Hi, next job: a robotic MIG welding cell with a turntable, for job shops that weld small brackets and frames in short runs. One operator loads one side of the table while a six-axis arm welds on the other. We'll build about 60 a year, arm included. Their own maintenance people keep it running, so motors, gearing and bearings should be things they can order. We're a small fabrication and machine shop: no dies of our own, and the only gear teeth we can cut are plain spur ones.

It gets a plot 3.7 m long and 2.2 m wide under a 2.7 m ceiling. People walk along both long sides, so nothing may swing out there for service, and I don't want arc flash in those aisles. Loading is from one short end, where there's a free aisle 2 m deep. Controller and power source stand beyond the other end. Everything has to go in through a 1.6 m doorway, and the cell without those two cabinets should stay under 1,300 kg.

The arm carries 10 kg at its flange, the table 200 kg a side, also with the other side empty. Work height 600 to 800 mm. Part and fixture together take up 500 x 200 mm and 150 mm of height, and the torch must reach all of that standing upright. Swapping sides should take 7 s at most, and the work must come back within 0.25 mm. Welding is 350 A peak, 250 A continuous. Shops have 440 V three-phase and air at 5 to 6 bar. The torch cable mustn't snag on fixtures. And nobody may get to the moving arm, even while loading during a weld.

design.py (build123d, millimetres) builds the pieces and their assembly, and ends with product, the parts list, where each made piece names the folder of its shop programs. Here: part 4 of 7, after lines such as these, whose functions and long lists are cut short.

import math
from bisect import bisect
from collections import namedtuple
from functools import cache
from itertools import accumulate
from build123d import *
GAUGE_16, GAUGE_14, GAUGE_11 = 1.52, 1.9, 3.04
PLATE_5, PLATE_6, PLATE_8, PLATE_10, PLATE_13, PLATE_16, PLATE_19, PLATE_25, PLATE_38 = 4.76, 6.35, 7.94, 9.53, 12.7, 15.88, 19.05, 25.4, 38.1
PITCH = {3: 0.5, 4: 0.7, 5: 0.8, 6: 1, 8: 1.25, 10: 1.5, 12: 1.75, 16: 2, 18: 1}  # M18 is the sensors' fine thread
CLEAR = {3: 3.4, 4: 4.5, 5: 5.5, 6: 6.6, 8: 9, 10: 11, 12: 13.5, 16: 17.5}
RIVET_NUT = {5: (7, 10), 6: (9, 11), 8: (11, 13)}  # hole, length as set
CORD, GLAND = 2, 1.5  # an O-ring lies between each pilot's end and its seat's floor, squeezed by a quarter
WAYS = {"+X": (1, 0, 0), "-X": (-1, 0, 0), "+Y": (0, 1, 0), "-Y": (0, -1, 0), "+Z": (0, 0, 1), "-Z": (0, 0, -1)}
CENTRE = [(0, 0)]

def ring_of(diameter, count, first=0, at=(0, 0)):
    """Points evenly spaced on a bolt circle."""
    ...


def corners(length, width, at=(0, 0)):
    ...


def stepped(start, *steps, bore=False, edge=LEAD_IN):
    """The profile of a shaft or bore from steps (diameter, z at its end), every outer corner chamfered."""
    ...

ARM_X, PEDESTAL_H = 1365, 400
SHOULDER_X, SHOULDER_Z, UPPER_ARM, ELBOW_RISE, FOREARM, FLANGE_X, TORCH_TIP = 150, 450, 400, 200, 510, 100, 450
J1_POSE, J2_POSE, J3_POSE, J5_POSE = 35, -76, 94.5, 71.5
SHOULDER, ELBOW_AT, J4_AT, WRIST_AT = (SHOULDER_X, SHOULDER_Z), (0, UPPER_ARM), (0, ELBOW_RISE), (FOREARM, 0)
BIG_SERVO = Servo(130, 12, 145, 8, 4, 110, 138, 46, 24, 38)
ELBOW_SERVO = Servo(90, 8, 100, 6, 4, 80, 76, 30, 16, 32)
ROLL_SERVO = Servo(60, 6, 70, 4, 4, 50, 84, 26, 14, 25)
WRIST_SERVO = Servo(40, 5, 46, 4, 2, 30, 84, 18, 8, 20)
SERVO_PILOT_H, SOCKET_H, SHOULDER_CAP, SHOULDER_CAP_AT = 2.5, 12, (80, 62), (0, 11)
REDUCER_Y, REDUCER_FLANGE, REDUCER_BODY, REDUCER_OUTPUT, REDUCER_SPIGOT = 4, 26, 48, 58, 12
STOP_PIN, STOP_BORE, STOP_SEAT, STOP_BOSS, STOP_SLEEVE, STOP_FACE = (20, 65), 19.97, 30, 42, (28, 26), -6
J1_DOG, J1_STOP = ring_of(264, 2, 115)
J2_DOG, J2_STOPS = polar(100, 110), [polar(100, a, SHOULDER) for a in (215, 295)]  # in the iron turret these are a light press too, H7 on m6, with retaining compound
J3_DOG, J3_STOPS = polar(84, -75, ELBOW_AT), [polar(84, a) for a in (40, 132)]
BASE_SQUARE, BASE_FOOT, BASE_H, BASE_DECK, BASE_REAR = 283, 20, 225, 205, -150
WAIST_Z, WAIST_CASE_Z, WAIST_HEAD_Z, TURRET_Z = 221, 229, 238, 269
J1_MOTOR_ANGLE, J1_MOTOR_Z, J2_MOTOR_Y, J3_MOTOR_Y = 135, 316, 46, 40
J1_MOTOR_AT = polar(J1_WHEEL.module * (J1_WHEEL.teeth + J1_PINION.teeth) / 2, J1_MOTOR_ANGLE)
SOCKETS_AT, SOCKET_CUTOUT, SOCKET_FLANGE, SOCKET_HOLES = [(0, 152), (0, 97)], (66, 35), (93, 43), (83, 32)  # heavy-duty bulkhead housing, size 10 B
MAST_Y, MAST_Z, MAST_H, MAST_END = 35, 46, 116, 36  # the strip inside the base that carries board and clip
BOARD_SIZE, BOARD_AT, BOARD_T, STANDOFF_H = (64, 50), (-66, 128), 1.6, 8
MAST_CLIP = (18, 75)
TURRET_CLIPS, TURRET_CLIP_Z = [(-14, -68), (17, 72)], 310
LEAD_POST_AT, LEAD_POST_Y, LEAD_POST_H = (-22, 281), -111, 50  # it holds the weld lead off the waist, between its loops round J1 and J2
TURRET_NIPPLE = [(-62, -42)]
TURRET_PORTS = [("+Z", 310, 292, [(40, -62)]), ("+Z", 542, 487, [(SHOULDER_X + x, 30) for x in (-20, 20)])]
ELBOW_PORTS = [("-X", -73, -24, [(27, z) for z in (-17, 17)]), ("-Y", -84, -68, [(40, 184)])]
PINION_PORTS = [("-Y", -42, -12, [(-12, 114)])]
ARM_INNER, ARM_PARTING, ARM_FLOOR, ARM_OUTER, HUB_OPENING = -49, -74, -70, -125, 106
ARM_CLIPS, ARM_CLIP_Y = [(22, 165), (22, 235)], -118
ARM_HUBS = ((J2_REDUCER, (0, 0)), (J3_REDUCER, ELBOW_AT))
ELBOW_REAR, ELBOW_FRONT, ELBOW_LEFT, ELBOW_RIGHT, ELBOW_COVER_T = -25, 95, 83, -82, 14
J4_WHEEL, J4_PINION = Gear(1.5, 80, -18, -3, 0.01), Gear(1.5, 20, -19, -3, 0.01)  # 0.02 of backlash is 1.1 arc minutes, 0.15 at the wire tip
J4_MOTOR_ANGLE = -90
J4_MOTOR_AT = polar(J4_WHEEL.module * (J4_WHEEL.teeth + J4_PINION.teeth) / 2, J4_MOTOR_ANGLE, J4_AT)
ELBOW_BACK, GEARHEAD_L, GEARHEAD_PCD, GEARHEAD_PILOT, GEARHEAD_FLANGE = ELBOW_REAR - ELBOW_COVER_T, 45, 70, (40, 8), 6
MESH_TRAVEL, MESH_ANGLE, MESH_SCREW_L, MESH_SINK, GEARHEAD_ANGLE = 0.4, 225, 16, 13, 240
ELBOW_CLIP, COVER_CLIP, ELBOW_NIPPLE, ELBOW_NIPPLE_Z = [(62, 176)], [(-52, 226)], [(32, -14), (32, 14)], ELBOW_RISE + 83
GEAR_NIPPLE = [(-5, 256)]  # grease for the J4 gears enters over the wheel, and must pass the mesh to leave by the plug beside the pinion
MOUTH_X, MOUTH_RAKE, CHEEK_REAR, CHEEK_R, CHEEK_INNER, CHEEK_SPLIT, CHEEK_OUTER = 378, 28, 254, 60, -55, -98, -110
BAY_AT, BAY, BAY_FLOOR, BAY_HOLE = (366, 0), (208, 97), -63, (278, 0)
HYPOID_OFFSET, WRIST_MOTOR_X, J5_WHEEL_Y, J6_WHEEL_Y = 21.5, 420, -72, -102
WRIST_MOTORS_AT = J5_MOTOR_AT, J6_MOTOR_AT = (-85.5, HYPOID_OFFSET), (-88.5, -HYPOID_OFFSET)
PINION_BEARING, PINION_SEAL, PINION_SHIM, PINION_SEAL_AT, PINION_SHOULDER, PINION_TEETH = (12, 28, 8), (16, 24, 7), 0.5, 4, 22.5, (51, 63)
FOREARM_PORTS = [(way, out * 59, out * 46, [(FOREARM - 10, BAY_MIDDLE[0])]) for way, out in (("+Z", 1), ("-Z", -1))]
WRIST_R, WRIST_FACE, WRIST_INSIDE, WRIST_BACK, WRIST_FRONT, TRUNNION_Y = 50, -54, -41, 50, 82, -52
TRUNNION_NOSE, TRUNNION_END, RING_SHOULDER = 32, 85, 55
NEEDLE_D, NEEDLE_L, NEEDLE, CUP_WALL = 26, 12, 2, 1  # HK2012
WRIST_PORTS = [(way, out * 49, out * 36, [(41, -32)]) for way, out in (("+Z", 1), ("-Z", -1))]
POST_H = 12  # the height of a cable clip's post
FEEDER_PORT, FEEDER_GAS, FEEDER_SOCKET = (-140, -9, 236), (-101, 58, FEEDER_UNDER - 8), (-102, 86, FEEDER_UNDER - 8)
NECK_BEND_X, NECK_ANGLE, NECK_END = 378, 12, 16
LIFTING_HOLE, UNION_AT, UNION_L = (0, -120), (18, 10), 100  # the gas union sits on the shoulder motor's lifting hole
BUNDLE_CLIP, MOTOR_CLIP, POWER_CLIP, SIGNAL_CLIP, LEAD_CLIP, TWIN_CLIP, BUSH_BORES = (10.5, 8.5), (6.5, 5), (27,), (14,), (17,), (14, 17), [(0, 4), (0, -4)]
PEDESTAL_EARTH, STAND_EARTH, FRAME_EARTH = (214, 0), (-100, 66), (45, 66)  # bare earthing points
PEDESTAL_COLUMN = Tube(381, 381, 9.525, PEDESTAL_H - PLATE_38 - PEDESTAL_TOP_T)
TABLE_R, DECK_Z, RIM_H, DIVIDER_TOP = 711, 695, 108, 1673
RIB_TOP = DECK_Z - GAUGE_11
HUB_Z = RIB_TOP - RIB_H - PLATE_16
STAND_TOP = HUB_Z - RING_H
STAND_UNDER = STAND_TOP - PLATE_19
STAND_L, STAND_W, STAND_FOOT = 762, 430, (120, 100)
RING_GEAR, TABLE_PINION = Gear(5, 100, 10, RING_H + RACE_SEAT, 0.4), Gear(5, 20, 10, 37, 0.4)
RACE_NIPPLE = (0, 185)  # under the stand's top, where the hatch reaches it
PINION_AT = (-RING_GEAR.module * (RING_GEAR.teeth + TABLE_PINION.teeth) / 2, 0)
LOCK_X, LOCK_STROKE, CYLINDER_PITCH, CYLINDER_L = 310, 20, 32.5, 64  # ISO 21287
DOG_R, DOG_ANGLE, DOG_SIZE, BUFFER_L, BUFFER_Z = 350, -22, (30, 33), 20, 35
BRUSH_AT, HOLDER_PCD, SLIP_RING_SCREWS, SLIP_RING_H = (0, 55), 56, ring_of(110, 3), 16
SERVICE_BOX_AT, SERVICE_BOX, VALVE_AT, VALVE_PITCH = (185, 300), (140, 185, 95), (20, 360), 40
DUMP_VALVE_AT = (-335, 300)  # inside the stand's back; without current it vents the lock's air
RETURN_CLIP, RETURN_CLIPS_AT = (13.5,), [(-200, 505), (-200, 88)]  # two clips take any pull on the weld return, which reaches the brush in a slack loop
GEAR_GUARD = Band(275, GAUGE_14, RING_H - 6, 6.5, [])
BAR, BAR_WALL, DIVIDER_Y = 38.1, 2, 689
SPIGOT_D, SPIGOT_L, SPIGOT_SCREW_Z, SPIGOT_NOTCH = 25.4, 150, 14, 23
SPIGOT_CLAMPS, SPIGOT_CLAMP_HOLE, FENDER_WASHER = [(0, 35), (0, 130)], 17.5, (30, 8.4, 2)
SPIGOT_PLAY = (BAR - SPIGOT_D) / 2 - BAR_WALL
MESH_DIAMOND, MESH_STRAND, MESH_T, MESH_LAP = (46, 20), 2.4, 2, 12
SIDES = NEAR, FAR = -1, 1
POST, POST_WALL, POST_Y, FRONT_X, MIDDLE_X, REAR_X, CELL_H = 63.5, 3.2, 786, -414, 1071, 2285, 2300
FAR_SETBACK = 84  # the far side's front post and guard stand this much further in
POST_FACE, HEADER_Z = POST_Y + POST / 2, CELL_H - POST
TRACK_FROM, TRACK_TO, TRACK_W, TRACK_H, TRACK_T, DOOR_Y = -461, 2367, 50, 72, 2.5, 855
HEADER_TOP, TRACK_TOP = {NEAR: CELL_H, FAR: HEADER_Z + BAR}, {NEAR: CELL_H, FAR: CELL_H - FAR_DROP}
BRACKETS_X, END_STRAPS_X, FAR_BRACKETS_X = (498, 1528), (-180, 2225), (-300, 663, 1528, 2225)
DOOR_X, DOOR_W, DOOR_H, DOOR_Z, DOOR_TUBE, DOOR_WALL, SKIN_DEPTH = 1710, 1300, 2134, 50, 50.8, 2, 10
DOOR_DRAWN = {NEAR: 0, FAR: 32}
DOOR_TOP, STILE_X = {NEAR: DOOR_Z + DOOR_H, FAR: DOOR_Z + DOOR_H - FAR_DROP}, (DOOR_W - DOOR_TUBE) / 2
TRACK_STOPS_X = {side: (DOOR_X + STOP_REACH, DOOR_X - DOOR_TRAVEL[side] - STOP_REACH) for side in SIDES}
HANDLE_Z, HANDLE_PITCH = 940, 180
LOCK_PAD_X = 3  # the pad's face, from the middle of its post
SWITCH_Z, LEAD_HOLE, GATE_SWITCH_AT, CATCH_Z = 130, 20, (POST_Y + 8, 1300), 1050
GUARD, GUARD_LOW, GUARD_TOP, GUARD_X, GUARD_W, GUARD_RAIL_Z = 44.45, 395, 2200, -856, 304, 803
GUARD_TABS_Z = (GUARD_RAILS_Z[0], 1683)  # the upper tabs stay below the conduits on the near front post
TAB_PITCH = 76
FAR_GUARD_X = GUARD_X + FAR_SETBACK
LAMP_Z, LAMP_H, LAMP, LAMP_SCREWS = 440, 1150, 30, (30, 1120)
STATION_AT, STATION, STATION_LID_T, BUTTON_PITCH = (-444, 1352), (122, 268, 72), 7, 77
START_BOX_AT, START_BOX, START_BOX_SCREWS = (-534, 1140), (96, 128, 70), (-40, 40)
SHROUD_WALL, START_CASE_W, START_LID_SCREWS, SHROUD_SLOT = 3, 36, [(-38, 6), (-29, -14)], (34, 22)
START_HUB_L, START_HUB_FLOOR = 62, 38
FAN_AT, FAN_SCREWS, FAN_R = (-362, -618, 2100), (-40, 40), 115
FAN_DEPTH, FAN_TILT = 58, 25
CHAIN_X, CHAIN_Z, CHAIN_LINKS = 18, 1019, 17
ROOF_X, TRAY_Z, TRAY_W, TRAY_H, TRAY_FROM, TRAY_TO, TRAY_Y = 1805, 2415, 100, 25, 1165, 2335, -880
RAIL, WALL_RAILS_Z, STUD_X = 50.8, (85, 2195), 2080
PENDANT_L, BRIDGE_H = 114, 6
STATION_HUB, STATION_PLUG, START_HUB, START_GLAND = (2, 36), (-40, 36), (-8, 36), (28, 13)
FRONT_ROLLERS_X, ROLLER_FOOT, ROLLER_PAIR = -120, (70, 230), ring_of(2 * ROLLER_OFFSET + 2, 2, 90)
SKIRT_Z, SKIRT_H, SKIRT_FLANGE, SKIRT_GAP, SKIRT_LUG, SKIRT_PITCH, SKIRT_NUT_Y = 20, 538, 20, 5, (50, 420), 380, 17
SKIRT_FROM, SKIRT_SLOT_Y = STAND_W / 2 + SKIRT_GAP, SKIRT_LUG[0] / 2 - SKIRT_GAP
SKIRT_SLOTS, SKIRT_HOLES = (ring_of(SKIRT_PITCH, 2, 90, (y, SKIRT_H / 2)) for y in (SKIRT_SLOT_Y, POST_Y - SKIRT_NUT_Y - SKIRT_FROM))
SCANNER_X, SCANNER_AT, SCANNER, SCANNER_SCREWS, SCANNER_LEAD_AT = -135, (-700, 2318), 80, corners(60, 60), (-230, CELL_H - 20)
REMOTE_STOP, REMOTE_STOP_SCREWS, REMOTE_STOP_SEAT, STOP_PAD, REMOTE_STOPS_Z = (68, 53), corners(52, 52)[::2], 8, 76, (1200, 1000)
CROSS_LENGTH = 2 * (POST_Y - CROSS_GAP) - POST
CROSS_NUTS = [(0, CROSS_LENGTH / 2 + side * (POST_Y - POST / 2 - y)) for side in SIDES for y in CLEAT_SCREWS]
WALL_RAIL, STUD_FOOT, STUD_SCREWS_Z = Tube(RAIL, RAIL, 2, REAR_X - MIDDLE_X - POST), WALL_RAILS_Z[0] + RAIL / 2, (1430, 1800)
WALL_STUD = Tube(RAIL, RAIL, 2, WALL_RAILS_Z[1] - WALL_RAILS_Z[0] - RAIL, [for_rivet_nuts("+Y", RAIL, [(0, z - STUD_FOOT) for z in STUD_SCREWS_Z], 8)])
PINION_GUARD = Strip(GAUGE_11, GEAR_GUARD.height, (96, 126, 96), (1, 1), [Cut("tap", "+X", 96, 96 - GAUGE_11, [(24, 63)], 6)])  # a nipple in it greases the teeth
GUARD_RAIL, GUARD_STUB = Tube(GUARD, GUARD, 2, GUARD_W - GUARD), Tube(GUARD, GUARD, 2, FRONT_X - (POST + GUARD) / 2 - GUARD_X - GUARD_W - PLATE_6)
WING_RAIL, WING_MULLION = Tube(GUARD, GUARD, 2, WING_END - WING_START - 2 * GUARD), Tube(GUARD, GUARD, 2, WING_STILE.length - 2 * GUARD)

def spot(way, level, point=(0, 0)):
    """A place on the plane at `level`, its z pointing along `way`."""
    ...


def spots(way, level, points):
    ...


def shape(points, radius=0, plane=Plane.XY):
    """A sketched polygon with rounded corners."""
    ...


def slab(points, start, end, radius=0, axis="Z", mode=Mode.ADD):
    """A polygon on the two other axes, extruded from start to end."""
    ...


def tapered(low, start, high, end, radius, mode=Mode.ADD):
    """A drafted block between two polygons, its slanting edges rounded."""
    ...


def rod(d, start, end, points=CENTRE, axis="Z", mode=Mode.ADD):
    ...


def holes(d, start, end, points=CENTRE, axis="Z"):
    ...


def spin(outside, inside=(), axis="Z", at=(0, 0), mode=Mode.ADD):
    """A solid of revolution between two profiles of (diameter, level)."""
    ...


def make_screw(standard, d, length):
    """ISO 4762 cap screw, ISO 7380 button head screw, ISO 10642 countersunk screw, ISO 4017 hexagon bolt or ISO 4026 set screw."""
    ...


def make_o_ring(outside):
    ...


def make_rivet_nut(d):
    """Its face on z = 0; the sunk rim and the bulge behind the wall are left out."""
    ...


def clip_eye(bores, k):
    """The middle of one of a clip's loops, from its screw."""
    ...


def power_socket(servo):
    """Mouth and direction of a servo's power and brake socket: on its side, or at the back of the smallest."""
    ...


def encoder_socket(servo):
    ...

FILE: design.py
def make_start_box():
    """A thin shroud, open to the front, with a terminal case in its left third, a slot in its right cheek and a gland below."""
    width, height, depth = START_BOX
    with BuildPart() as box:
        slab(corners(width, height), 0, depth, 5)
        slab(corners(width - 2 * SHROUD_WALL, height - 2 * SHROUD_WALL), SHROUD_WALL, depth, 2, mode=Mode.SUBTRACT)
        slab(corners(START_CASE_W, 64, ((START_CASE_W - width) / 2 + 1, 0)), SHROUD_WALL, depth - 2)
        slab(corners(*SHROUD_SLOT, (4, depth / 2 + 4)), width / 2 - SHROUD_WALL, width / 2, 3, "X", Mode.SUBTRACT)
        rod(24, -height / 2 - SOCKET_H, 1 - height / 2, [START_GLAND], "Y")
        holes(CLEAR[5], 0, SHROUD_WALL, [(GUARD_X + GUARD_W - START_BOX_AT[0], y) for y in START_BOX_SCREWS])
        holes(4, depth - 12, depth - 2, START_LID_SCREWS)
    return box.part


def make_start_lid():
    """It covers the terminal case and the box's two fixing screws."""
    width, height, depth = START_BOX
    with BuildPart() as lid:
        slab(corners(START_CASE_W - 1, height - 20, ((START_CASE_W - width) / 2 + SHROUD_WALL, -6)), depth - 2, depth, 2)
        holes(CLEAR[4], depth - 2, depth, START_LID_SCREWS)
    return lid.part


def make_start_pad():
    """The lit touch pad: an upright cushion at the back of the shroud."""
    with BuildPart() as pad:
        tapered(corners(52, 96, (17, -4)), SHROUD_WALL, corners(44, 88, (17, -4)), 26, 18)
        fillet(pad.edges().group_by(Axis.Z)[-1], 10)
    return pad.part


def make_start_hub():
    """A liquid-tight conduit fitting: body, gland nut and ferrule."""
    top = START_BOX[1] / 2
    with BuildPart() as hub:
        spin(stepped(top, (36, top + 8), (31, top + 16), (36, top + 38), (28, top + START_HUB_L), edge=1.5), axis="Y", at=START_HUB)
        holes(22, top + START_HUB_FLOOR, top + START_HUB_L, [START_HUB], "Y")
    return hub.part


def make_fan():
    """A caged circulating fan, tipped down toward the loading side, on a post bracket."""
    depth, back, post = FAN_DEPTH, POST / 2 - POST_Y - FAN_AT[1], FRONT_X - FAN_AT[0]
    hoops = [(FAN_R * math.cos(math.radians(a)), depth * math.sin(math.radians(a))) for a in range(-60, 61, 15)]
    wire = [(24, -depth), *hoops, (24, depth)]
    with BuildPart() as head:
        spoke = extrude(shape([*wire, *((0.975 * r, 0.965 * z) for r, z in wire[::-1])], plane=Plane.XZ), 1.2, both=True, mode=Mode.PRIVATE)
        with PolarLocations(0, 24, 7.5):
            add(spoke)
        revolve([shape(corners(4.4, 4.4, (r - 1.2, 0.982 * z)), plane=Plane.XZ).face() for r, z in hoops], Axis.Z)
        spin(stepped(-depth - 3, (80, -10), (36, 24), (10, depth - 6), (64, depth + 2), edge=2))
        for k in range(3):
            with BuildSketch(Plane(Rot(0, 0, 120 * k) * Pos(54, 0, 10) * Rot(20, 0, 0))):
                Ellipse(44, 38)
            extrude(amount=1, both=True)
    with BuildPart() as fan:
        add(head.part.rotate(Axis.Y, -90 - FAN_TILT))
        slab([(post - 10, back + 2), (post + 10, back + 2), (10, -FAN_R - 6), (10, 4 - FAN_R), (-10, 4 - FAN_R), (post - 10, back + 16)], -10, 10, 2)
        slab(corners(54, 110, (post, 0)), back, back + 4, 5, "Y")
        holes(CLEAR[6], back, back + 4, [(post, z) for z in FAN_SCREWS], "Y")
    return fan.part


# ---------------------------------------------------------------- Where the links stand
def each(frames, way, level, points):
    return [frame * place for frame in (frames if isinstance(frames, list) else [frames]) for place in spots(way, level, points)]


BASE = Pos(ARM_X, 0, PEDESTAL_H) * Rot(0, 0, 180)
TURRET = BASE * Rot(0, 0, J1_POSE)
UPPER = TURRET * Pos(SHOULDER_X, 0, SHOULDER_Z) * Rot(0, J2_POSE, 0)
ELBOW = UPPER * Pos(0, 0, UPPER_ARM) * Rot(0, J3_POSE, 0)
FORE = ELBOW * Pos(0, 0, ELBOW_RISE)
WRIST = FORE * Pos(FOREARM, 0, 0) * Rot(0, J5_POSE, 0)
ROLL_AXIS, BEND_AXIS, TOOL = FORE * spot("+X", 0), WRIST * spot("-Y", 0), WRIST * spot("+X", 0)
PANEL = BASE * spot("+X", BASE_REAR - GAUGE_11)
J1_MOTOR = TURRET * spot("-Z", J1_MOTOR_Z, J1_MOTOR_AT) * Rot(0, 0, -90)
J1_SHAFT = TURRET * spot("-Z", J1_MOTOR_Z, J1_MOTOR_AT) * Rot(0, 0, -J1_MOTOR_ANGLE)
J2_MOTOR, J2_GEAR = (TURRET * spot("-Y", y, SHOULDER) * Rot(0, 0, 180) for y in (J2_MOTOR_Y, REDUCER_Y))
J3_MOTOR, J3_GEAR = (ELBOW * spot("-Y", y) * Rot(0, 0, 180) for y in (J3_MOTOR_Y, REDUCER_Y))
GEARHEAD = ELBOW * spot("+X", ELBOW_BACK, J4_MOTOR_AT)
GEARHEAD_CASE = GEARHEAD * Rot(0, 0, GEARHEAD_ANGLE)
J4_MOTOR = GEARHEAD_CASE * Pos(0, 0, -GEARHEAD_L)
J4_MESH = Rot(0, 0, J4_MOTOR_ANGLE * (1 + J4_WHEEL.teeth / J4_PINION.teeth) + 180 / J4_PINION.teeth)
WRIST_MOTORS = J5_MOTOR, J6_MOTOR = [FORE * spot("+X", WRIST_MOTOR_X, at) * Rot(0, 0, turn) for at, turn in zip(WRIST_MOTORS_AT, (90, 0))]
WRIST_ROTORS = list(zip(("J5 rotor", "J6 rotor"), WRIST_MOTORS))
PINION_BEARINGS = [(rotor, motor * Pos(0, 0, PINION_SHOULDER + k * PINION_BEARING[2])) for rotor, motor in WRIST_ROTORS for k in (0, 1)]
ARM_DOGS = each(UPPER, "+Y", ARM_INNER, [J2_DOG, J3_DOG])
WAIST_DOG_PLACE = TURRET * spot("-Z", TURRET_Z, J1_DOG)
STOP_PINS = [*(("turret", place) for place in each(TURRET, "-Y", STOP_FACE, J2_STOPS)),
             *(("upper arm", place) for place in ARM_DOGS), *(("elbow", place) for place in each(ELBOW, "-Y", STOP_FACE, J3_STOPS))]
GREASE_PLUGS = [(body, place) for body, frame, ports in (("turret", TURRET, TURRET_PORTS), ("elbow", ELBOW, ELBOW_PORTS), ("forearm", FORE, FOREARM_PORTS), ("wrist", WRIST, WRIST_PORTS),
                                                         ("elbow", ELBOW, PINION_PORTS))
                for way, plug, _, points in ports for place in each(frame, way, plug, points)]
NECK = TOOL * Rot(0, 0, -90)
NOZZLE = NECK * Pos(0, 0, NECK_BEND_X) * Rot(-NECK_ANGLE, 0, 0) * Pos(0, 0, NECK_END)
ROLL_PINION = ELBOW * spot("+X", 0, J4_MOTOR_AT) * J4_MESH
MAST = BASE * spot("-Y", MAST_Y + GAUGE_11)
BOARD = MAST * Pos(*BOARD_AT, GAUGE_11 + STANDOFF_H)
HUB_COVERS = [UPPER * spot("-Y", ARM_OUTER, at) for _, at in ARM_HUBS]
J2_OUTPUT_SEATS, J3_OUTPUT_SEATS = (each(UPPER, "-Y", ARM_FLOOR, ring_of(unit.output_pcd, 8, 22.5, at)) for unit, at in ARM_HUBS)
CROSS_BEARINGS = [BEND_AXIS * Pos(0, 0, z) for z in (0.5 - TRUNNION_Y, TRUNNION_END - NEEDLE_L - 0.5)]
CHEEK_COVER, CHEEK_AXIS = FORE * spot("-Y", CHEEK_SPLIT), FORE * spot("-Y", 0, WRIST_AT)
BUNDLE_CLIPS = [("frame", MAST * Pos(*MAST_CLIP, GAUGE_11)), ("elbow", ELBOW * spot("-X", ELBOW_BACK - POST_H, *COVER_CLIP) * Rot(0, 0, -90)),
                ("elbow", ELBOW * spot("-Y", ELBOW_RIGHT - POST_H, *ELBOW_CLIP))]
MOTOR_CLIPS = [("turret", TURRET * Pos(*TURRET_CLIPS[1], TURRET_CLIP_Z + POST_H))]
POWER_CLIPS = [("turret", TURRET * Pos(*TURRET_CLIPS[0], TURRET_CLIP_Z + POST_H) * Rot(0, 0, 66)),
               *(("upper arm", UPPER * spot("-Y", ARM_CLIP_Y - POST_H, at)) for at in ARM_CLIPS)]
SIGNAL_CLIP_AT, *TWIN_CLIPS, LEAD_CLIP_AT = [(body, place * Pos(0, 0, 2) * Rot(0, 0, 180)) for body, place in POWER_CLIPS + BUNDLE_CLIPS[2:]]
LEAD_POST = TURRET * spot("-Y", LEAD_POST_Y, LEAD_POST_AT)
LEAD_CLIPS = [LEAD_CLIP_AT, ("turret", LEAD_POST * Pos(0, 0, LEAD_POST_H))]
GAS_UNION = TURRET * spot("+X", SHOULDER_X + BIG_SERVO.flange / 2, (J2_MOTOR_Y - LIFTING_HOLE[1], SHOULDER_Z)) * Rot(0, 0, 180)
BAY_BUSH = FORE * spot("-Y", BAY_FLOOR, BAY_HOLE)

STAND, HUB = Pos(0, 0, STAND_TOP), Pos(0, 0, HUB_Z)
STAND_FRONT, STAND_BACK = (Rot(0, 0, turn) * spot("-Y", PLATE_6 - STAND_W / 2) for turn in (0, 180))
GEARMOTOR, CYLINDER, BRUSH_SET = Pos(*PINION_AT, STAND_UNDER), Pos(LOCK_X, 0, STAND_UNDER), STAND * Pos(*BRUSH_AT)
TABLE_MESH = Rot(0, 0, 180 / TABLE_PINION.teeth)
PINION_GUARD_PLACE = Plane(origin=(5 - GEAR_GUARD.radius, -PINION_GUARD.legs[1] / 2, STAND_TOP), x_dir=(-1, 0, 0), z_dir=(0, 1, 0)).location
GREASE_NIPPLES = [("turret", TURRET * Pos(*TURRET_NIPPLE[0], TURRET_CLIP_Z)), *(("elbow", place) for place in each(ELBOW, "+Z", ELBOW_NIPPLE_Z, ELBOW_NIPPLE)),
                  spot("-Z", STAND_UNDER, RACE_NIPPLE), *each(PINION_GUARD_PLACE, "+X", PINION_GUARD.legs[0], PINION_GUARD.cuts[0].points),
                  ("elbow", ELBOW * spot("-X", ELBOW_BACK, *GEAR_NIPPLE))]
STOP_BLOCKS = [STAND * Rot(0, 0, DOG_ANGLE + turn) * Pos(DOG_R, 0) * Rot(0, 0, 180 - turn) * spot("-Y", 1.5 * PLATE_19 + BUFFER_L) for turn in (0, 180)]
BOX_PLACE, VALVE_PLACE = (STAND_FRONT * Pos(*at, PLATE_6) for at in (SERVICE_BOX_AT, VALVE_AT))
DUMP_VALVE_PLACE = STAND_BACK * Pos(*DUMP_VALVE_AT) * Rot(0, 180, 0)
RETURN_CLIPS = [("frame", STAND_BACK * Pos(*at) * Rot(0, 180, 90)) for at in RETURN_CLIPS_AT]
DECKS = [Pos(0, 0, RIB_TOP) * Rot(0, 0, turn) for turn in (0, 180)]
RIMS = [Pos(0, 0, DECK_Z - RIM_H) * Rot(0, 0, turn) for turn in (-90, 90)]


def facing_out(side, x, y=POST_Y, z=0):
    """A place on one side of the cell, its -y pointing outward."""
    return Pos(x, side * y, z) * Rot(0, 0, 90 + 90 * side)


def folded_down(origin, x_dir, z_dir=(0, 0, -1)):
    return Plane(origin=origin, x_dir=x_dir, z_dir=z_dir).location


def on_doors(places):
    """The same places on both doors; `places` takes the side, which is also the sign of the handle's edge."""
    return [(body, facing_out(side, DOOR_X - DOOR_DRAWN[side], DOOR_Y) * place) for side, body in ((NEAR, "near door"), (FAR, "far door")) for place in places(side)]


def above(places, level, points=CENTRE):
    """Places further out along z, each on the body of the one below it."""
    return [(body, place * Pos(*at, level)) for body, place in places for at in points]


DOOR_FACE, SKIN_BACK, TRACK_FLOOR = -DOOR_TUBE / 2, SKIN_DEPTH + GAUGE_16 - DOOR_TUBE / 2, {side: TRACK_TOP[side] - TRACK_H + TRACK_T for side in SIDES}
TRACK_STOPS = [Pos(TRACK_STOPS_X[side][k], side * DOOR_Y, TRACK_TOP[side]) * Rot(0, 0, turn) for k, turn in enumerate((180, 0)) for side in SIDES]
ROLLER_FEET = [Pos(FRONT_ROLLERS_X, side * DOOR_Y) for side in SIDES]
HANDLE_STILES, TRAILING_STILES = (on_doors(lambda side: [Pos(edge * side * STILE_X, 0, DOOR_Z) * Rot(0, 0, 90 + 90 * edge * side)]) for edge in (1, -1))
DOOR_SKINS = on_doors(lambda side: [spot("-Y", SKIN_BACK, (0, (DOOR_Z + DOOR_TOP[side]) / 2))])
MIDDLE_POSTS = [facing_out(side, MIDDLE_X) for side in SIDES]
DIVIDER_FEET = [Pos(0, side * DIVIDER_Y, DECK_Z) for side in SIDES]
SPIGOTS = [DIVIDER_FEET[0] * Pos(SPIGOT_PLAY, -SPIGOT_PLAY), DIVIDER_FEET[1] * Pos(SPIGOT_PLAY, 0)]
DIVIDER_CLAMPS = each(SPIGOTS, "+X", SPIGOT_D / 2 + BAR_WALL, SPIGOT_CLAMPS)
FRONT_POSTS = [Pos(FRONT_X, -POST_Y), Pos(FRONT_X + FAR_SETBACK, POST_Y)]
GUARD_TABS = each(FRONT_POSTS, "-X", -POST / 2, [(0, z) for z in GUARD_TABS_Z])
TIE_BRIDGES = [*(place * Rot(0, 0, 90) for way, off in (("-Y", -20), ("-X", -20)) for place in each(FRONT_POSTS[0], way, -POST / 2, [(off, z) for z in (1800, 2030)])),
               *spots("+Z", CELL_H, [(x, 20 - POST_Y) for x in (-410, -50, 800, 1800)]),
               spot("-Y", -PEDESTAL_COLUMN.w / 2, (ARM_X + 150, 290)), spot("+Y", PEDESTAL_COLUMN.w / 2, (ARM_X + 15, 330)) * Rot(0, 0, 90),
               *(place * Rot(0, 0, 90) for place in spots("+X", MIDDLE_X + POST / 2, [(12 - POST_Y, z) for z in (950, 300)])),
               *spots("+Y", RAIL / 2 - POST_Y, [(x, WALL_RAILS_Z[0]) for x in (1300, 1700, 2100)])]
GUARD_BRIDGES = [place * Rot(0, 0, 90) for place in (*spots("-X", FAR_GUARD_X - GUARD / 2, [(POST_Y + 12, z) for z in (1150, 650, 150)]),
                                                     spot("+X", GUARD_X + GUARD_W + GUARD / 2, (-POST_Y, 600)),
                                                     *spots("+Y", POST_Y + GUARD / 2, [(FAR_GUARD_X - 8, z) for z in (750, 150)]))]
LAMP_PLACE = spot("-Y", POST_Y - GUARD / 2, (FAR_GUARD_X, LAMP_Z))
CATCH_PLACE = spot("-X", FAR_GUARD_X - GUARD / 2, (POST_Y, CATCH_Z))
SWITCH_PADS = [*(post * spot("+X", LOCK_PAD_X - PLATE_5, (side * (DOOR_Y - POST_Y), SWITCH_Z)) * Rot(0, 0, 90 + 90 * side) for side, post in zip(SIDES, FRONT_POSTS)),
               spot("-X", FAR_GUARD_X - GUARD / 2, GATE_SWITCH_AT) * Rot(0, 0, 180)]
STOP_PADS = [spot("+Y", -POST_Y - 14, (MIDDLE_X + (POST + STOP_PAD) / 2, REMOTE_STOPS_Z[0])) * Rot(0, 0, 180),
             spot("-X", FAR_GUARD_X + PLATE_5, (POST_Y + (GUARD + STOP_PAD) / 2, REMOTE_STOPS_Z[1])) * Rot(0, 0, 180)]
SKIRTS = [folded_down((post.position.X + POST / 2, side * SKIRT_FROM, SKIRT_Z + SKIRT_H / 2), (-1, 0, 0), (0, 0, -side)) * Pos(-SKIRT_FLANGE, 0, -SKIRT_H / 2) for side, post in zip(SIDES, FRONT_POSTS)]
SKIRT_FIXINGS, SCANNER_PLACE = each(SKIRTS, "-X", SKIRT_FLANGE, SKIRT_HOLES), spot("+X", SCANNER_X, SCANNER_AT)
ACTUATOR_PADS = [*on_doors(lambda side: [spot("+X" if side > 0 else "-X", side * DOOR_W / 2, (0, SWITCH_Z))]), ("wing", spot("+X", GUARD_X + GUARD / 2, GATE_SWITCH_AT))]
CROSS_RAILS = [*spots("+Y", -CROSS_LENGTH / 2, [(REAR_X, z) for z in WALL_RAILS_Z]),
               *(spot("+Y", -CROSS_LENGTH / 2, (x, CELL_H - POST / 2)) * Rot(0, 0, turn) for x, turn in ((REAR_X, 180), (ROOF_X, 0)))]
CROSS_TIE_PLACE = spot("+Y", -CROSS_LENGTH / 2, (MIDDLE_X - 30, HEADER_Z + BAR / 2 + 6))
CROSS_FACES = [*(place * Pos(-RAIL / 2, 0) for place in CROSS_RAILS), CROSS_TIE_PLACE * Pos(-BAR / 2, 0)]
CLEATS = [face * Plane(origin=(0, 0, CROSS_LENGTH / 2 + side * (POST_Y - POST / 2)), x_dir=(0, 0, -side), z_dir=(-1, 0, 0)).location for side in SIDES for face in CROSS_FACES]
CLEAT_FIXINGS = each(CROSS_FACES, "-X", 0, CROSS_NUTS)
WALL_STUDS = [facing_out(side, STUD_X, z=STUD_FOOT) for side in SIDES]
STUD_FIXINGS = each(WALL_STUDS, "+Y", RAIL / 2, WALL_STUD.cuts[0].points)
END_STRAPS, BRACKET_STRAPS, FAR_STRAPS = (spots("+Z", HEADER_TOP[side] + rise, [(x, side * (POST_Y + DOOR_Y) / 2) for x in places])
                                          for side, rise, places in ((NEAR, 0, END_STRAPS_X), (NEAR, GAUGE_11, BRACKETS_X), (FAR, 0, FAR_BRACKETS_X)))
EARTH_POINTS = [STAND_BACK * Pos(*STAND_EARTH, PLATE_6), Pos(ARM_X, 0) * Pos(*PEDESTAL_EARTH, PLATE_38), facing_out(NEAR, REAR_X) * Pos(*FRAME_EARTH, PLATE_10)]
STATION_PLACE, START_PLACE = spot("-Y", -POST_FACE, STATION_AT), spot("-Y", -POST_Y - GUARD / 2, START_BOX_AT)
LAMP_FIXINGS = [LAMP_PLACE * Pos(0, y) for y in LAMP_SCREWS]
START_FIXINGS = [START_PLACE * Pos(GUARD_X + GUARD_W - START_BOX_AT[0], y) for y in START_BOX_SCREWS]
FAN_FIXINGS = spots("+Y", POST / 2 - POST_Y, [(FRONT_X, FAN_AT[2] + z) for z in FAN_SCREWS])
TAB_FIXINGS = each(GUARD_TABS, "+Z", 0, ring_of(TAB_PITCH, 2, 90))
HANDLE_FIXINGS = on_doors(lambda side: spots("-Y", DOOR_FACE, ring_of(HANDLE_PITCH, 2, 90, (side * STILE_X, HANDLE_Z))))
STOP_PLACE, SELECTOR_PLACE, RESET_PLACE = (STATION_PLACE * Pos(0, k * BUTTON_PITCH, STATION[2]) for k in (1, 0, -1))
CHAIN_PLACE = spot("-Y", POST_Y - POST / 2, (MIDDLE_X + CHAIN_X, CHAIN_Z))
GUARD_MIDDLE, MESH_H, MESH_W = (GUARD_LOW + GUARD_TOP) / 2, WING_MULLION.length + 2 * MESH_LAP, GUARD_RAIL.length + 2 * MESH_LAP
WING_BAY = (WING_RAIL.length - GUARD) / 2

# ---------------------------------------------------------------- Parts list, filled as the copies are placed
PIECES, COPIES, BODIES, PLACED = {}, {}, {"frame": []}, {}
ARM_YELLOW, SAFETY_YELLOW, WHITE, BLUE, GREY, DARK, BLACK = (f"#{c} paint" for c in ("e8c414", "f2cb05", "dedad2", "0a6cb6", "85878a", "4b4e4d", "1c1c1e"))
ALLOY, C45, A356, WROUGHT = "alloy steel 42CrMo4", "steel C45", "aluminium A356", "aluminium 6061-T6"


def made(finish, material="mild steel S235", **more):
    return {"material": material, "finish": finish, **more}


def bought(name, finish=None, material=None, grams=None, **more):
    return {"bought": name, **{k: v for k, v in dict(finish=finish, material=material, grams=grams).items() if v}, **more}


def threads(d, start, end, points=CENTRE, axis="Z", male=False, pitch=None):
    return [{"male": male, "d": d, "pitch": pitch or PITCH.get(d, 1.5), "from": list(spot("+" + axis, start, p).position), "to": list(spot("+" + axis, end, p).position)} for p in points]


def put(name, piece, record, places, body="frame"):
    """Copies of a piece at `places`, each a location or a pair of body and location."""
    PIECES[name] = record if "bought" in record else {"folder": name.lower().replace(" ", "_"), **record}
    COPIES[name] = []
    for k, place in enumerate(places if isinstance(places, list) else [places], 1):
        on, location = place if isinstance(place, tuple) else (body, place)
        COPIES[name].append(f"{name}-{k}")
        BODIES.setdefault(on, []).append(f"{name}-{k}")
        PLACED[f"{name}-{k}"] = (piece, location)
        yield location * piece


def screws(name, standard, d, length, places, body="frame"):
    finish = "zinc steel" if standard == "ISO7380" else "blackened steel"
    return put(name, make_screw(standard, d, length), bought(f"{standard} M{d}x{length}", finish), places, body)


def rivet_nuts(name, d, places, body="frame"):
    return put(name, make_rivet_nut(d), bought(f"flush rivet nut M{d}", "zinc steel", "steel", threads=threads(d, 0, -RIVET_NUT[d][1])), places, body)


def o_rings(name, outside, places, body):
    return put(name, make_o_ring(outside), bought(f"ORING {outside - 2 * CORD}x{CORD}"), places, body)


def vector(frame, way):
    return list((frame * Pos(way)).position - frame.position)


def point(frame, *at):
    return list((frame * Pos(*at)).position)


BIG_MOTOR = "AC servo motor 130 flange, 200 V 1 kW 4 N m 4200 rpm, 24 V brake, absolute encoder"
ELBOW_MOTOR = "AC servo motor 90 flange, 200 V 500 W 2 N m 4000 rpm, 24 V brake, absolute encoder"
ROLL_MOTOR = "AC servo motor 60 flange, 200 V 200 W 0.64 N m 5000 rpm, 24 V brake, absolute encoder"
WRIST_MOTOR = "AC servo motor 40 flange, 200 V 150 W 0.48 N m 5000 rpm, 24 V brake, absolute encoder"
J1_UNIT = "hollow cycloidal reducer 216, 40 to 1, 490 N m, with main bearings, seal and centre gear"
J2_UNIT = "cycloidal reducer 159, 126 to 1, 412 N m, with main bearings and seal"
J3_UNIT = "cycloidal reducer 133, 108 to 1, 245 N m, with main bearings and seal"
J4_UNIT = "planetary gearbox 60 with square output flange, 15 to 1, 44 N m, backlash 3 arc minutes"
HYPOID_SET = "high-ratio hypoid reducer set, wheel 90 and pinion, 60 to 1, lapped"
TABLE_MOTOR = "worm gearbox 63, 30 to 1, with brake motor 440 V 0.75 kW 1400 rpm and 24 V encoder"
SLEWING_RING = "four-point ball slewing ring 310 x 510 x 60, outer gear module 5, 100 teeth"
AIR_CYLINDER = "compact air cylinder, bore 32, stroke 20, with M8 stud and 24 V reed switch"
ROLL_BEARING, PINION_PAIR = "angular contact bearing 71816, 80 x 100 x 10, 25 degrees, 14 kN", "angular contact bearing 7001, 12 x 28 x 8, 30 degrees, matched for preload, 5.8 kN"
CROSSED_ROLLER, CROSS_BEARING = "sealed crossed roller bearing 50 x 66 x 8, preloaded, 7.2 kN", "caged needle rollers in a drawn cup, 20 bore, 26 outside, 12 wide, 8.4 kN"
STOP_BUTTON, SELECTOR, RESET_BUTTON = "emergency stop button 30 mm, push-pull, 2 NC, 24 V 4 A", "selector switch 30 mm, 1 NO, 24 V 4 A", "push button 30 mm, 1 NO, 24 V 4 A"
STOP_STATION = "emergency stop station, mushroom 40 in a box 68 x 68 x 53, 2 NC, 24 V 4 A"
FEEDER, TORCH = "four-roll robot MIG feeder with gearmotor 42 V 100 W and gas valve 24 V 7 W", "hollow-wrist MIG torch mount with collision switch, 350 A"
TRACK = "galvanised box track 50 x 72 for sliding doors, cut for the "
START_BUTTON = "shrouded cycle-start touch button in a box, 24 V 0.1 A"
TRACK_THREADS = threads(6, -TRACK_W / 2, TRACK_T - TRACK_W / 2, [(x, -TRACK_H / 2) for x in BRACKETS_X], "Y")  # for the brackets' side screws, which carry no load
MESH = "flattened expanded steel sheet, 3/4 inch diamonds, sheared for the "


# ---------------------------------------------------------------- Words for joints, joins and the order of assembly
def named(names):
    """The copies in a list of piece and copy names, parted by commas."""
    return [copy for name in names.split(", ") for copy in COPIES.get(name, [name])]


def joint(name, on, place, span=None, moves=None, kind="hinge", **more):
    return {"name": name, "type": kind, "on": on, "moves": moves or name, "at": list(place.position), "axis": vector(place, (0, 0, 1)), **({"range": span} if span else {}), **more}


def from_pose(low, high, pose):
    return [low - pose, high - pose]


def couple(follows, drive, ratio, between, **more):
    return {"follows": follows, "drive": drive, "ratio": ratio, "between": named(between), **more}


def drive(name, by, rated, peak, speed, **more):
    return {"joint": name, "by": named(by), "rated": rated, "peak": peak, "speed": speed, "brake": True, **more}


@cache
def extent(copy):
    piece, location = PLACED[copy]
    box = piece.bounding_box()
    return [sorted(ends) for ends in zip(point(location, box.min), point(location, box.max))]

def weldment(names):
    """MIG seams wherever two members of a square frame meet face to face."""
    copies, seams = named(names), []
    for k, a in enumerate(copies):
        for b in copies[:k]:
            shared = sorted(min(u[1], v[1]) - max(u[0], v[0]) for u, v in zip(extent(a), extent(b)))
            if shared[0] > -0.01 and shared[1] > 1:
                seams.append([a, b, "weld"])
    return seams


def joined(names, to, how):
    return [[copy, to, how] for copy in named(names)]


def crimped(nuts, hosts):
    """Each rivet nut is set in the wall that it stands in."""
    def stands_in(nut, host):
        box, at = PLACED[host][0].bounding_box(), point(PLACED[host][1].inverse() * PLACED[nut][1], 0, 0, -1)
        return all(low < value < high for low, value, high in zip(box.min, at, box.max))

    return [[nut, host, "crimp"] for nut in named(nuts) for host in named(hosts) if stands_in(nut, host)]


def step(names, way, travel, frame=Location()):
    return {"put": named(names), "from": vector(frame, WAYS[way]), "travel": travel}


def along_axis(names, travel=70, way="+Z"):
    """Each copy comes along its own z; copies of one piece that come the same way go in together."""
    steps = {}
    for copy in named(names):
        direction = tuple(round(v, 6) + 0.0 for v in vector(PLACED[copy][1], WAYS[way]))
        steps.setdefault((copy.rpartition("-")[0], direction), []).append(copy)
    return [{"put": copies, "from": direction, "travel": travel} for (_, direction), copies in steps.items()]


def one_by_one(names, travel):
    return [put_in for copy in named(names) for put_in in along_axis(copy, travel)]


def sideways(names, lift, way, frame=Location()):
    """Each copy comes in from `way`, then down its own z by `lift`."""
    return [{"put": [copy], "path": [vector(PLACED[copy][1], (0, 0, lift)), vector(frame, 300 * Vector(WAYS[way]))]} for copy in named(names)]


def swung_in(name, about, degrees, *path):
    """It comes along `path` while turned about an upright axis, and is then swung into its place."""
    return {"put": [name], "turn": {"at": list(about.position), "axis": [0, 0, 1], "angle": degrees}, "path": list(path)}


def group(name, *steps):
    return {"group": name, "steps": steps}


def on_side(side, names):
    """Those of the copies that lie on one side of the cell."""
    return ", ".join(copy for copy in named(names) if side * sum(extent(copy)[1]) > POST_Y)


def frame_steps(side, name):
    """A side frame is welded lying flat, painted, and stood on its feet."""
    members = f"Front post, {name} door post, Rear post, {name} header, Wall rail, Wall stud, Foot gusset, Head gusset, Side wall, Door guide, Jamb strip, Lock pad"
    outward, inward = ("-Y", "+Y")[::-side]
    fittings = [*(step(piece, "+Z", 50) for piece in ("Tray leg", "Long tray", "Short tray")), step("Scanner bracket, Stop pad", inward, 70), *along_axis(on_side(NEAR, "Tie bridge"))]
    return [group(f"{name} frame", *(step(copy, outward, 90) for copy in named(on_side(side, members))), step(on_side(side, "Front foot, Door foot, Rear foot"), "-Z", 30),
                  step(on_side(side, "Rail cleat"), inward, 30), *(fittings if side == NEAR else [])),
            step(f"@{name} frame", outward, 300)]


def door_steps(side, body):
    door, k = facing_out(side, DOOR_X, DOOR_Y), SIDES.index(side) + 1
    members = ("Door sill", "Handle stile, Far handle stile", "Switch stile, Far trailing stile", "Door head", "Door skin, Far door skin", "Door hanger")
    return [group(body, *(step(on_side(side, names), "-Y", 80, door) for names in members),
                  *along_axis(on_side(side, f"Lap strip, Actuator pad-{k}, Striker, Pendant sleeve, Handle rivet nut, Window pane, Window frame, Window screw, Door handle, Handle screw")),
                  *along_axis(f"Switch actuator-{k}, Actuator screw-{2 * k - 1}, Actuator screw-{2 * k}"), *along_axis(on_side(side, "Upper pendant nut, Trolley, Lower pendant nut"), 90)),
            step("@" + body, "+X", 1400 + DOOR_DRAWN[side])]


def weld_pose(x, y, z, lean=0, twist=0):
    """Joint values that hold the wrist a torch's length over a point of the cell, rolled by `lean`."""
    out, up = math.hypot(ARM_X - x, y) - SHOULDER_X, z + TORCH_TIP - PEDESTAL_H - SHOULDER_Z
    span, lower = math.hypot(out, up), math.hypot(FOREARM, ELBOW_RISE)
    rise = math.atan2(up, out) + math.acos((UPPER_ARM ** 2 + span ** 2 - lower ** 2) / (2 * UPPER_ARM * span))
    pitch = math.degrees(math.atan2(ELBOW_RISE, FOREARM) - math.atan2(up - UPPER_ARM * math.sin(rise), out - UPPER_ARM * math.cos(rise)))
    shoulder = 90 - math.degrees(rise)
    values = (math.degrees(math.atan2(-y, ARM_X - x)) - J1_POSE, shoulder - J2_POSE, pitch - shoulder - J3_POSE, lean, 90 - pitch - J5_POSE, twist)
    return {f"J{k}": round(value, 1) for k, value in enumerate(values, 1)}


# ---------------------------------------------------------------- Wiring
# The controller's cabinet stands apart and holds every driver, and a breaker or fuse for each rail. The rails, and what they reach:
#   200 V servo bus, 22 A: six amplifiers -> motors J1 to J6, by Arm power.
#   24 V brake rail, 3 A: six brake outputs -> brakes J1 to J6, by Arm power.
#   5 V encoder rail, 1 A, and 6 V from the battery case: six serial inputs <- encoders J1 to J6, by Arm signal.
#   42 V feeder rail, 2.4 A, from the power source: feeder motor; its gas valve and the torch's collision switch are on 24 V, by Arm power.
#   Weld output, 350 A peak and 250 A without end: Weld lead -> feeder -> Torch cable -> work; back by the bare pads and deck,
#     the ribs and hub (masked where deck and slip ring lie on them), the brush and Weld return. Feeder and torch are insulated from the arm.
#   440 V three-phase, 1.7 A: inverter and brake contactor -> table motor, by Table feed and Table motor.
#     The inverter counts the motor's turns, by Table encoder, and slows the table to 3 degrees a second before the dog meets a buffer.
#   24 V valve rail, 0.5 A: gas valve; lock valve, by Table signals; dump valve, by Dump coil.
#   24 V control, 2 A: work light, start lamp, scanner, guard locks, sensors and lock switch; inputs for selector, reset and start buttons. It moves nothing.
#   24 V safety, two channels, each with contactors of its own: any of the three stop buttons, or a door that isn't shut and locked, drops servo bus, brake rail,
#     feeder rail, weld output, inverter, table brake and valve rail. Every brake then sets by its springs, whatever its output does, and the lock's air is vented.
#     The locks let the doors go only when all seven encoders show standstill, and the gate only when the table stands pinned at a station.
#     An unlocked gate always drops inverter, table brake and the lock valve's coil. For the arm's, the arc's and the valve rail's contactors it is bridged, so that
#     the gas flows and the air keeps the pin home, while both outputs of one station sensor and of the scanner are on:
#     divider and skirts then stand between operator and arm, and a hand that passes the divider trips the scanner. The controller's safe zone keeps the arm
#     inside walls and divider, and while the gate is unlocked, 650 from the divider's ends and top.
#   120 V, 0.4 A: the fan, by its cord.
def via(frame, *points):
    return [point(frame, *at) for at in points]


def end_on(copy, by, frame, at, out, **more):
    return {"on": copy, "by": by, "at": point(frame, *at), "out": vector(frame, WAYS.get(out, out)), **more}


def open_end(at, out="-X"):
    """Where a cable goes on to the controller, the power source or the shop's supply."""
    return {"by": "open", "at": list(at), "out": list(WAYS[out])}


def clipped(name, places, k, bores, eye=0):
    place = places[k - 1][1]
    return {"by": f"{name}-{k}", "at": point(place, *clip_eye(bores, eye)), "along": vector(place, (0, 1, 0))}


def tied(k, d, name="Tie bridge", places=TIE_BRIDGES):
    return {"tie": f"{name}-{k}", "at": point(places[k - 1], 0, 0, BRIDGE_H + d / 2), "along": vector(places[k - 1], (1, 0, 0))}


def covered(cover, *run, **more):
    return {"via": list(run), "cover": cover, **more}


def cable(kind, d, start, stop, nets, amps):
    """A cable whose cores run pin to pin, in the colours of DIN 47100 or of an American mains cord; a dash leaves its pin empty."""
    colours = 2 * ["white", "brown", "green", "yellow", "grey", "pink", "blue", "red", "black", "violet"]
    mains = {"L": "black", "N": "white", "PE": "green-yellow"}
    pins = [(str(pin), net) for pin, net in enumerate(nets.split(), 1) if net != "-"]
    cores = [[net, pin, pin, mains.get(net, colour), amps * (net != "PE")] for (pin, net), colour in zip(pins, colours)]
    return {"kind": kind, "d": d, "from": start, "to": stop, **({"cores": cores} if cores else {})}


def single(name, kind, d, nets, amps, start, run, stop, after=None, holds=None, **lay):
    """A harness of one cable or hose."""
    return {"name": name, **({"after": after} if after else {}), "ends": {"a": start, "b": stop}, "holds": holds or {},
            "runs": [{"via": ["a", *run, "b"], **lay}], "cables": [cable(kind, d, "a", "b", nets, amps)]}


AIR_HOSE, STAND_OUTLET, AT_THE_BENCH, ARM_DRESSED = "black PU hose 6x4", 520, "Clip screw-1", "@connector plate"
UNDER_TORCH_CABLE = [(-60, -28, 178), (-60, 10, 168), (-60, 45, 135), (-62, 50, 85)]  # in the elbow's frame, between cover and feeder
TABLE_POWER = "U V PE BRAKE1 BRAKE2 W"  # the M23 5 + PE insert: its third place is the leading earth contact
GUARD_LOCK = "+24V CHANNEL1_IN 0V CHANNEL1 SHUT CHANNEL2_IN CHANNEL2 RELEASE"
AXIS_MOTORS = [("Main", 1, BIG_SERVO, J1_MOTOR, "AWG18", 6), ("Main", 2, BIG_SERVO, J2_MOTOR, "AWG18", 6), ("J3", 1, ELBOW_SERVO, J3_MOTOR, "AWG20", 3.5),
               ("J4", 1, ROLL_SERVO, J4_MOTOR, "AWG22", 1.8), ("Wrist", 1, WRIST_SERVO, J5_MOTOR, "AWG22", 1.5), ("Wrist", 2, WRIST_SERVO, J6_MOTOR, "AWG22", 1.5)]


def arm_holds(eye, *conduit_clips):
    """Power and signal each have an eye in the double clips, and clips of their own round the shoulder."""
    base, cover, elbow = (clipped("Bundle clip", BUNDLE_CLIPS, k, BUNDLE_CLIP, eye) for k in (1, 2, 3))
    return {"base": {**base, "after": AT_THE_BENCH}, "cover": cover, "elbow": elbow,
            "motors": clipped("Motor clip", MOTOR_CLIPS, 1, MOTOR_CLIP, eye), **dict(zip(("turret", "low", "high"), conduit_clips)),
            "bay": {"by": "Bay bush-1", "at": point(BAY_BUSH, *BUSH_BORES[eye], -2.5), "along": vector(BAY_BUSH, (0, 0, 1))}}


def base_socket(k):
    return end_on("Connector plate-1", "heavy-duty 42", PANEL, (*SOCKETS_AT[k - 1], SOCKET_H), "+Z", drawn=f"Base socket-{k}", amps=10, keyed="code pins", after=AT_THE_BENCH)


def angled(end):
    """The plugs of the waist motor and those round the feeder's motor are angled ones."""
    exits = {"feeder": (ELBOW, (1, 0, 0)), "m3": (ELBOW, (0, -0.8, 0.6)), "e3": (ELBOW, (0, -0.5, 0.87)), "m4": (ELBOW, (0.8, 0.52, -0.3)), "e4": (ELBOW, (0.8, 0.52, -0.3)),
             "m1": (TURRET, (0, 0, -1)), "e1": (TURRET, (0.8, 0, -0.6))}
    return {"exit": vector(*exits[end])} if end in exits else {}


def union_end(side):
    return end_on("Gas union-1", "fitting", GAS_UNION, (UNION_AT[0], side * UNION_L / 2, UNION_AT[1]), (0, side, 0))


def arm_power():
    """Each axis motor's M17 plug has its earth on the leading contact, the seventh, from the base socket's own earth contact."""
    ends = {"in": base_socket(1), "feeder": end_on("Feeder-1", "M17 7", ELBOW, FEEDER_SOCKET, "-Z", **angled("feeder"), keyed="turned insert"), "union": union_end(-1), "gas": end_on("Feeder-1", "fitting", ELBOW, FEEDER_GAS, "-Z"),
            "earth": {"by": "splice", "at": point(BASE, -105, -12, 135), "along": vector(BASE, (0.6, 0, -1)), "after": AT_THE_BENCH}}
    wires = [[net, f"in.{36 + pin}", f"feeder.{pin}", f"AWG22 PTFE {colour}", amps] for pin, (net, colour, amps) in enumerate((
        ("FEED+", "red", 2.4), ("FEED-", "black", 2.4), ("CRASH1", "grey", 0.05), ("CRASH2", "violet", 0.05), ("GAS+", "orange", 0.3), ("GAS-", "blue", 0.3)), 1)]
    wires.append(["PE", "in.PE", "earth.1", "AWG16 PTFE green-yellow", 0])
    for k, (name, copy, servo, place, size, amps) in enumerate(AXIS_MOTORS, 1):
        ends[f"m{k}"] = end_on(f"{name} motor {'encoder' if k > 4 else 'stator'}-{copy}", "Micro-Fit 2x3" if k > 4 else "M17 7", place, *power_socket(servo), **angled(f"m{k}"), row=vector(place, (1, 0, 0) if k > 4 else (0, 1, 0)), keyed="axis tags")
        cores = [("U", size, "red", amps), ("V", size, "white", amps), ("W", size, "black", amps), ("BRAKE", "AWG24", "orange", 0.5), ("BRAKE0V", "AWG24", "blue", 0.5)]
        wires += [[f"{net}_{k}", f"in.{6 * k - 6 + pin}", f"m{k}.{pin}", f"{gauge} PTFE {colour}", load] for pin, (net, gauge, colour, load) in enumerate(cores, 1)]
        wires.append(["PE", "earth.1", f"m{k}.{6 if k > 4 else 7}", f"{size} PTFE green-yellow", 0])
    holds = arm_holds(0, *(clipped("Power clip", POWER_CLIPS, k, POWER_CLIP) for k in (1, 2, 3)))
    return {"name": "Arm power", "after": ARM_DRESSED, "ends": ends, "holds": holds, "wires": wires, "cables": [cable(AIR_HOSE, 6, "union", "gas", "", 0)], "runs": [
        covered("ties", "in", 46, "earth", 220, *via(BASE, (-70, -5, 50), (-25, 20, 28)), "base"),
        covered("sleeve", "base", 322, *via(BASE, (0, 12, 150)), *via(TURRET, (-5, 5, 215), (-5, 5, 312), (-4, 25, 342)), "motors"),
        covered("sleeve", "base", 395, *via(BASE, (0, 6, 150)), *via(TURRET, (-5, -5, 215), (-5, -5, 312), (-25, -18, 348), (-55, -50, 342)), "turret"),
        ["union", 560, *via(TURRET, (195, 135, 540), (90, 90, 528), (20, 30, 440), (-45, -25, 365), (-62, -58, 342)), "turret"],
        covered("braid", "motors", 230, *via(TURRET, (-3, 140, 335), (-50, 175, 345)), "m1"),
        covered("braid", "motors", 205, *via(TURRET, (2, 130, 345), (-15, 168, 410)), "m2"),
        covered("conduit 20", "turret", 800, *via(TURRET, (70, -140, 305), (170, -165, 285), (225, -168, 370), (140, -160, 445)), "low", 70, "high"),
        covered("braid", "high", 420, *via(UPPER, (-3, -158, 320), (35, -170, 385), (105, -131, 375)), "elbow"),
        covered("braid", "elbow", 155, *via(ELBOW, (10, -104, 212), (-35, -100, 214), (-56, -80, 212)), "cover"),
        covered("braid", "cover", 295, *via(ELBOW, *UNDER_TORCH_CABLE, (-75, 52, 45)), "m3"),
        covered("braid", "cover", 335, *via(ELBOW, *UNDER_TORCH_CABLE, (-90, 10, 42)), "m4"),
        covered("braid", "cover", 255, *via(ELBOW, *UNDER_TORCH_CABLE[:3], (-52, 78, 85)), "feeder"),
        ["cover", 305, *via(ELBOW, *UNDER_TORCH_CABLE[:3], (-52, 52, 80), (-75, 56, 45)), "gas"],
        covered("sleeve", "cover", 400, *via(FORE, (-60, -28, 12), (-40, -15, 9), (0, -15, 9), (130, -15, 9), (224, -20, 4), (267, -34, 4)), "bay"),
        ["bay", 62, *via(FORE, (282, -86, 13)), "m5"], ["bay", 60, *via(FORE, (284, -84, -8)), "m6"]]}


def arm_signal():
    ends = {"in": base_socket(2), "board": {"board": "Backup board-1", "ref": "J2", "after": "Board screw-1"}, "zero": {"by": "splice", "at": point(BASE, -100, 0, 70), "along": vector(BASE, (0.5, 0, -1)), "after": AT_THE_BENCH}}
    wires = [["0V", "in.19", "zero.1", "AWG22 PTFE black", 1], ["0V", "board.7", "zero.1", "AWG26 PTFE black", 0.01], ["SENSE", "board.8", "in.20", "AWG26 PTFE grey", 0.01]]
    pairs = []
    for k, (name, copy, servo, place, *_) in enumerate(AXIS_MOTORS, 1):
        ends[f"e{k}"] = end_on("Shoulder motor encoder-1" if k == 2 else f"{name} motor encoder-{copy}", "JST GH 5" if k > 4 else "M12 5", place, *encoder_socket(servo), **angled(f"e{k}"), row=vector(place, (1, 0, 0) if k > 4 else (0, 1, 0)), keyed="axis tags")
        wires += [["+5V", f"in.{3 * k - 2}", f"e{k}.1", "AWG26 PTFE red", 0.15], ["0V", "zero.1", f"e{k}.2", "AWG26 PTFE black", 0.15], [f"BAT{k}", f"board.{k}", f"e{k}.3", "AWG26 PTFE orange", 0.01]]
        pairs.append({"kind": "2x0.14 screened twisted pair robot cable", "d": 2.4, "from": "in", "to": f"e{k}", "cores": [[f"SD{k}+", str(3 * k - 1), "4", "blue", 0.02], [f"SD{k}-", str(3 * k), "5", "white", 0.02]]})
    holds = arm_holds(1, clipped("Signal clip", [SIGNAL_CLIP_AT], 1, SIGNAL_CLIP), *(clipped("Twin clip", TWIN_CLIPS, k, TWIN_CLIP) for k in (1, 2)))
    return {"name": "Arm signal", "after": ARM_DRESSED, "ends": ends, "holds": holds, "wires": wires, "cables": pairs, "runs": [
        covered("ties", "in", 60, "zero", 185, *via(BASE, (-70, 10, 25), (-15, 16, 20)), "base"), ["board", 110, *via(BASE, (-62, -15, 108), (-95, -20, 95)), "zero"],
        covered("sleeve", "base", 336, *via(BASE, (6, 10, 150)), *via(TURRET, (5, 5, 215), (5, 5, 312), (5, 25, 348)), "motors"),
        covered("sleeve", "base", 425, *via(BASE, (8, 4, 150)), *via(TURRET, (5, -5, 215), (5, -5, 312), (-12, -10, 365), (-45, -22, 362), (-35, -32, 335)), "turret"),
        covered("braid", "motors", 230, *via(TURRET, (0, 135, 355), (-20, 152, 410)), "e1"),
        covered("braid", "motors", 260, *via(TURRET, (8, 150, 342), (15, 215, 400), (25, 221, 445)), "e2"),
        covered("conduit 10", "turret", 770, *via(TURRET, (90, -95, 310), (205, -125, 280), (285, -155, 380), (205, -160, 490), (90, -150, 505)), "low", 70, "high"),
        covered("braid", "high", 405, *via(UPPER, (42, -166, 310), (65, -215, 375), (125, -156, 365)), "elbow"),
        covered("braid", "elbow", 175, *via(ELBOW, (10, -115, 212), (-40, -110, 214), (-67, -82, 212)), "cover"),
        covered("braid", "cover", 305, *via(ELBOW, *UNDER_TORCH_CABLE[:3], (-48, 70, 95), (-58, 108, 55)), "e3"),
        covered("braid", "cover", 350, *via(ELBOW, *UNDER_TORCH_CABLE, (-100, 20, 58), (-140, 0, 56)), "e4"),
        covered("sleeve", "cover", 410, *via(FORE, (-66, -30, 6), (-40, -17, -5), (0, -17, -5), (130, -17, -5), (234, -24, -4), (269, -34, -4)), "bay"),
        ["bay", 58, *via(FORE, (288, -77, 8)), "e5"], ["bay", 68, *via(FORE, (284, -86, -18)), "e6"]]}
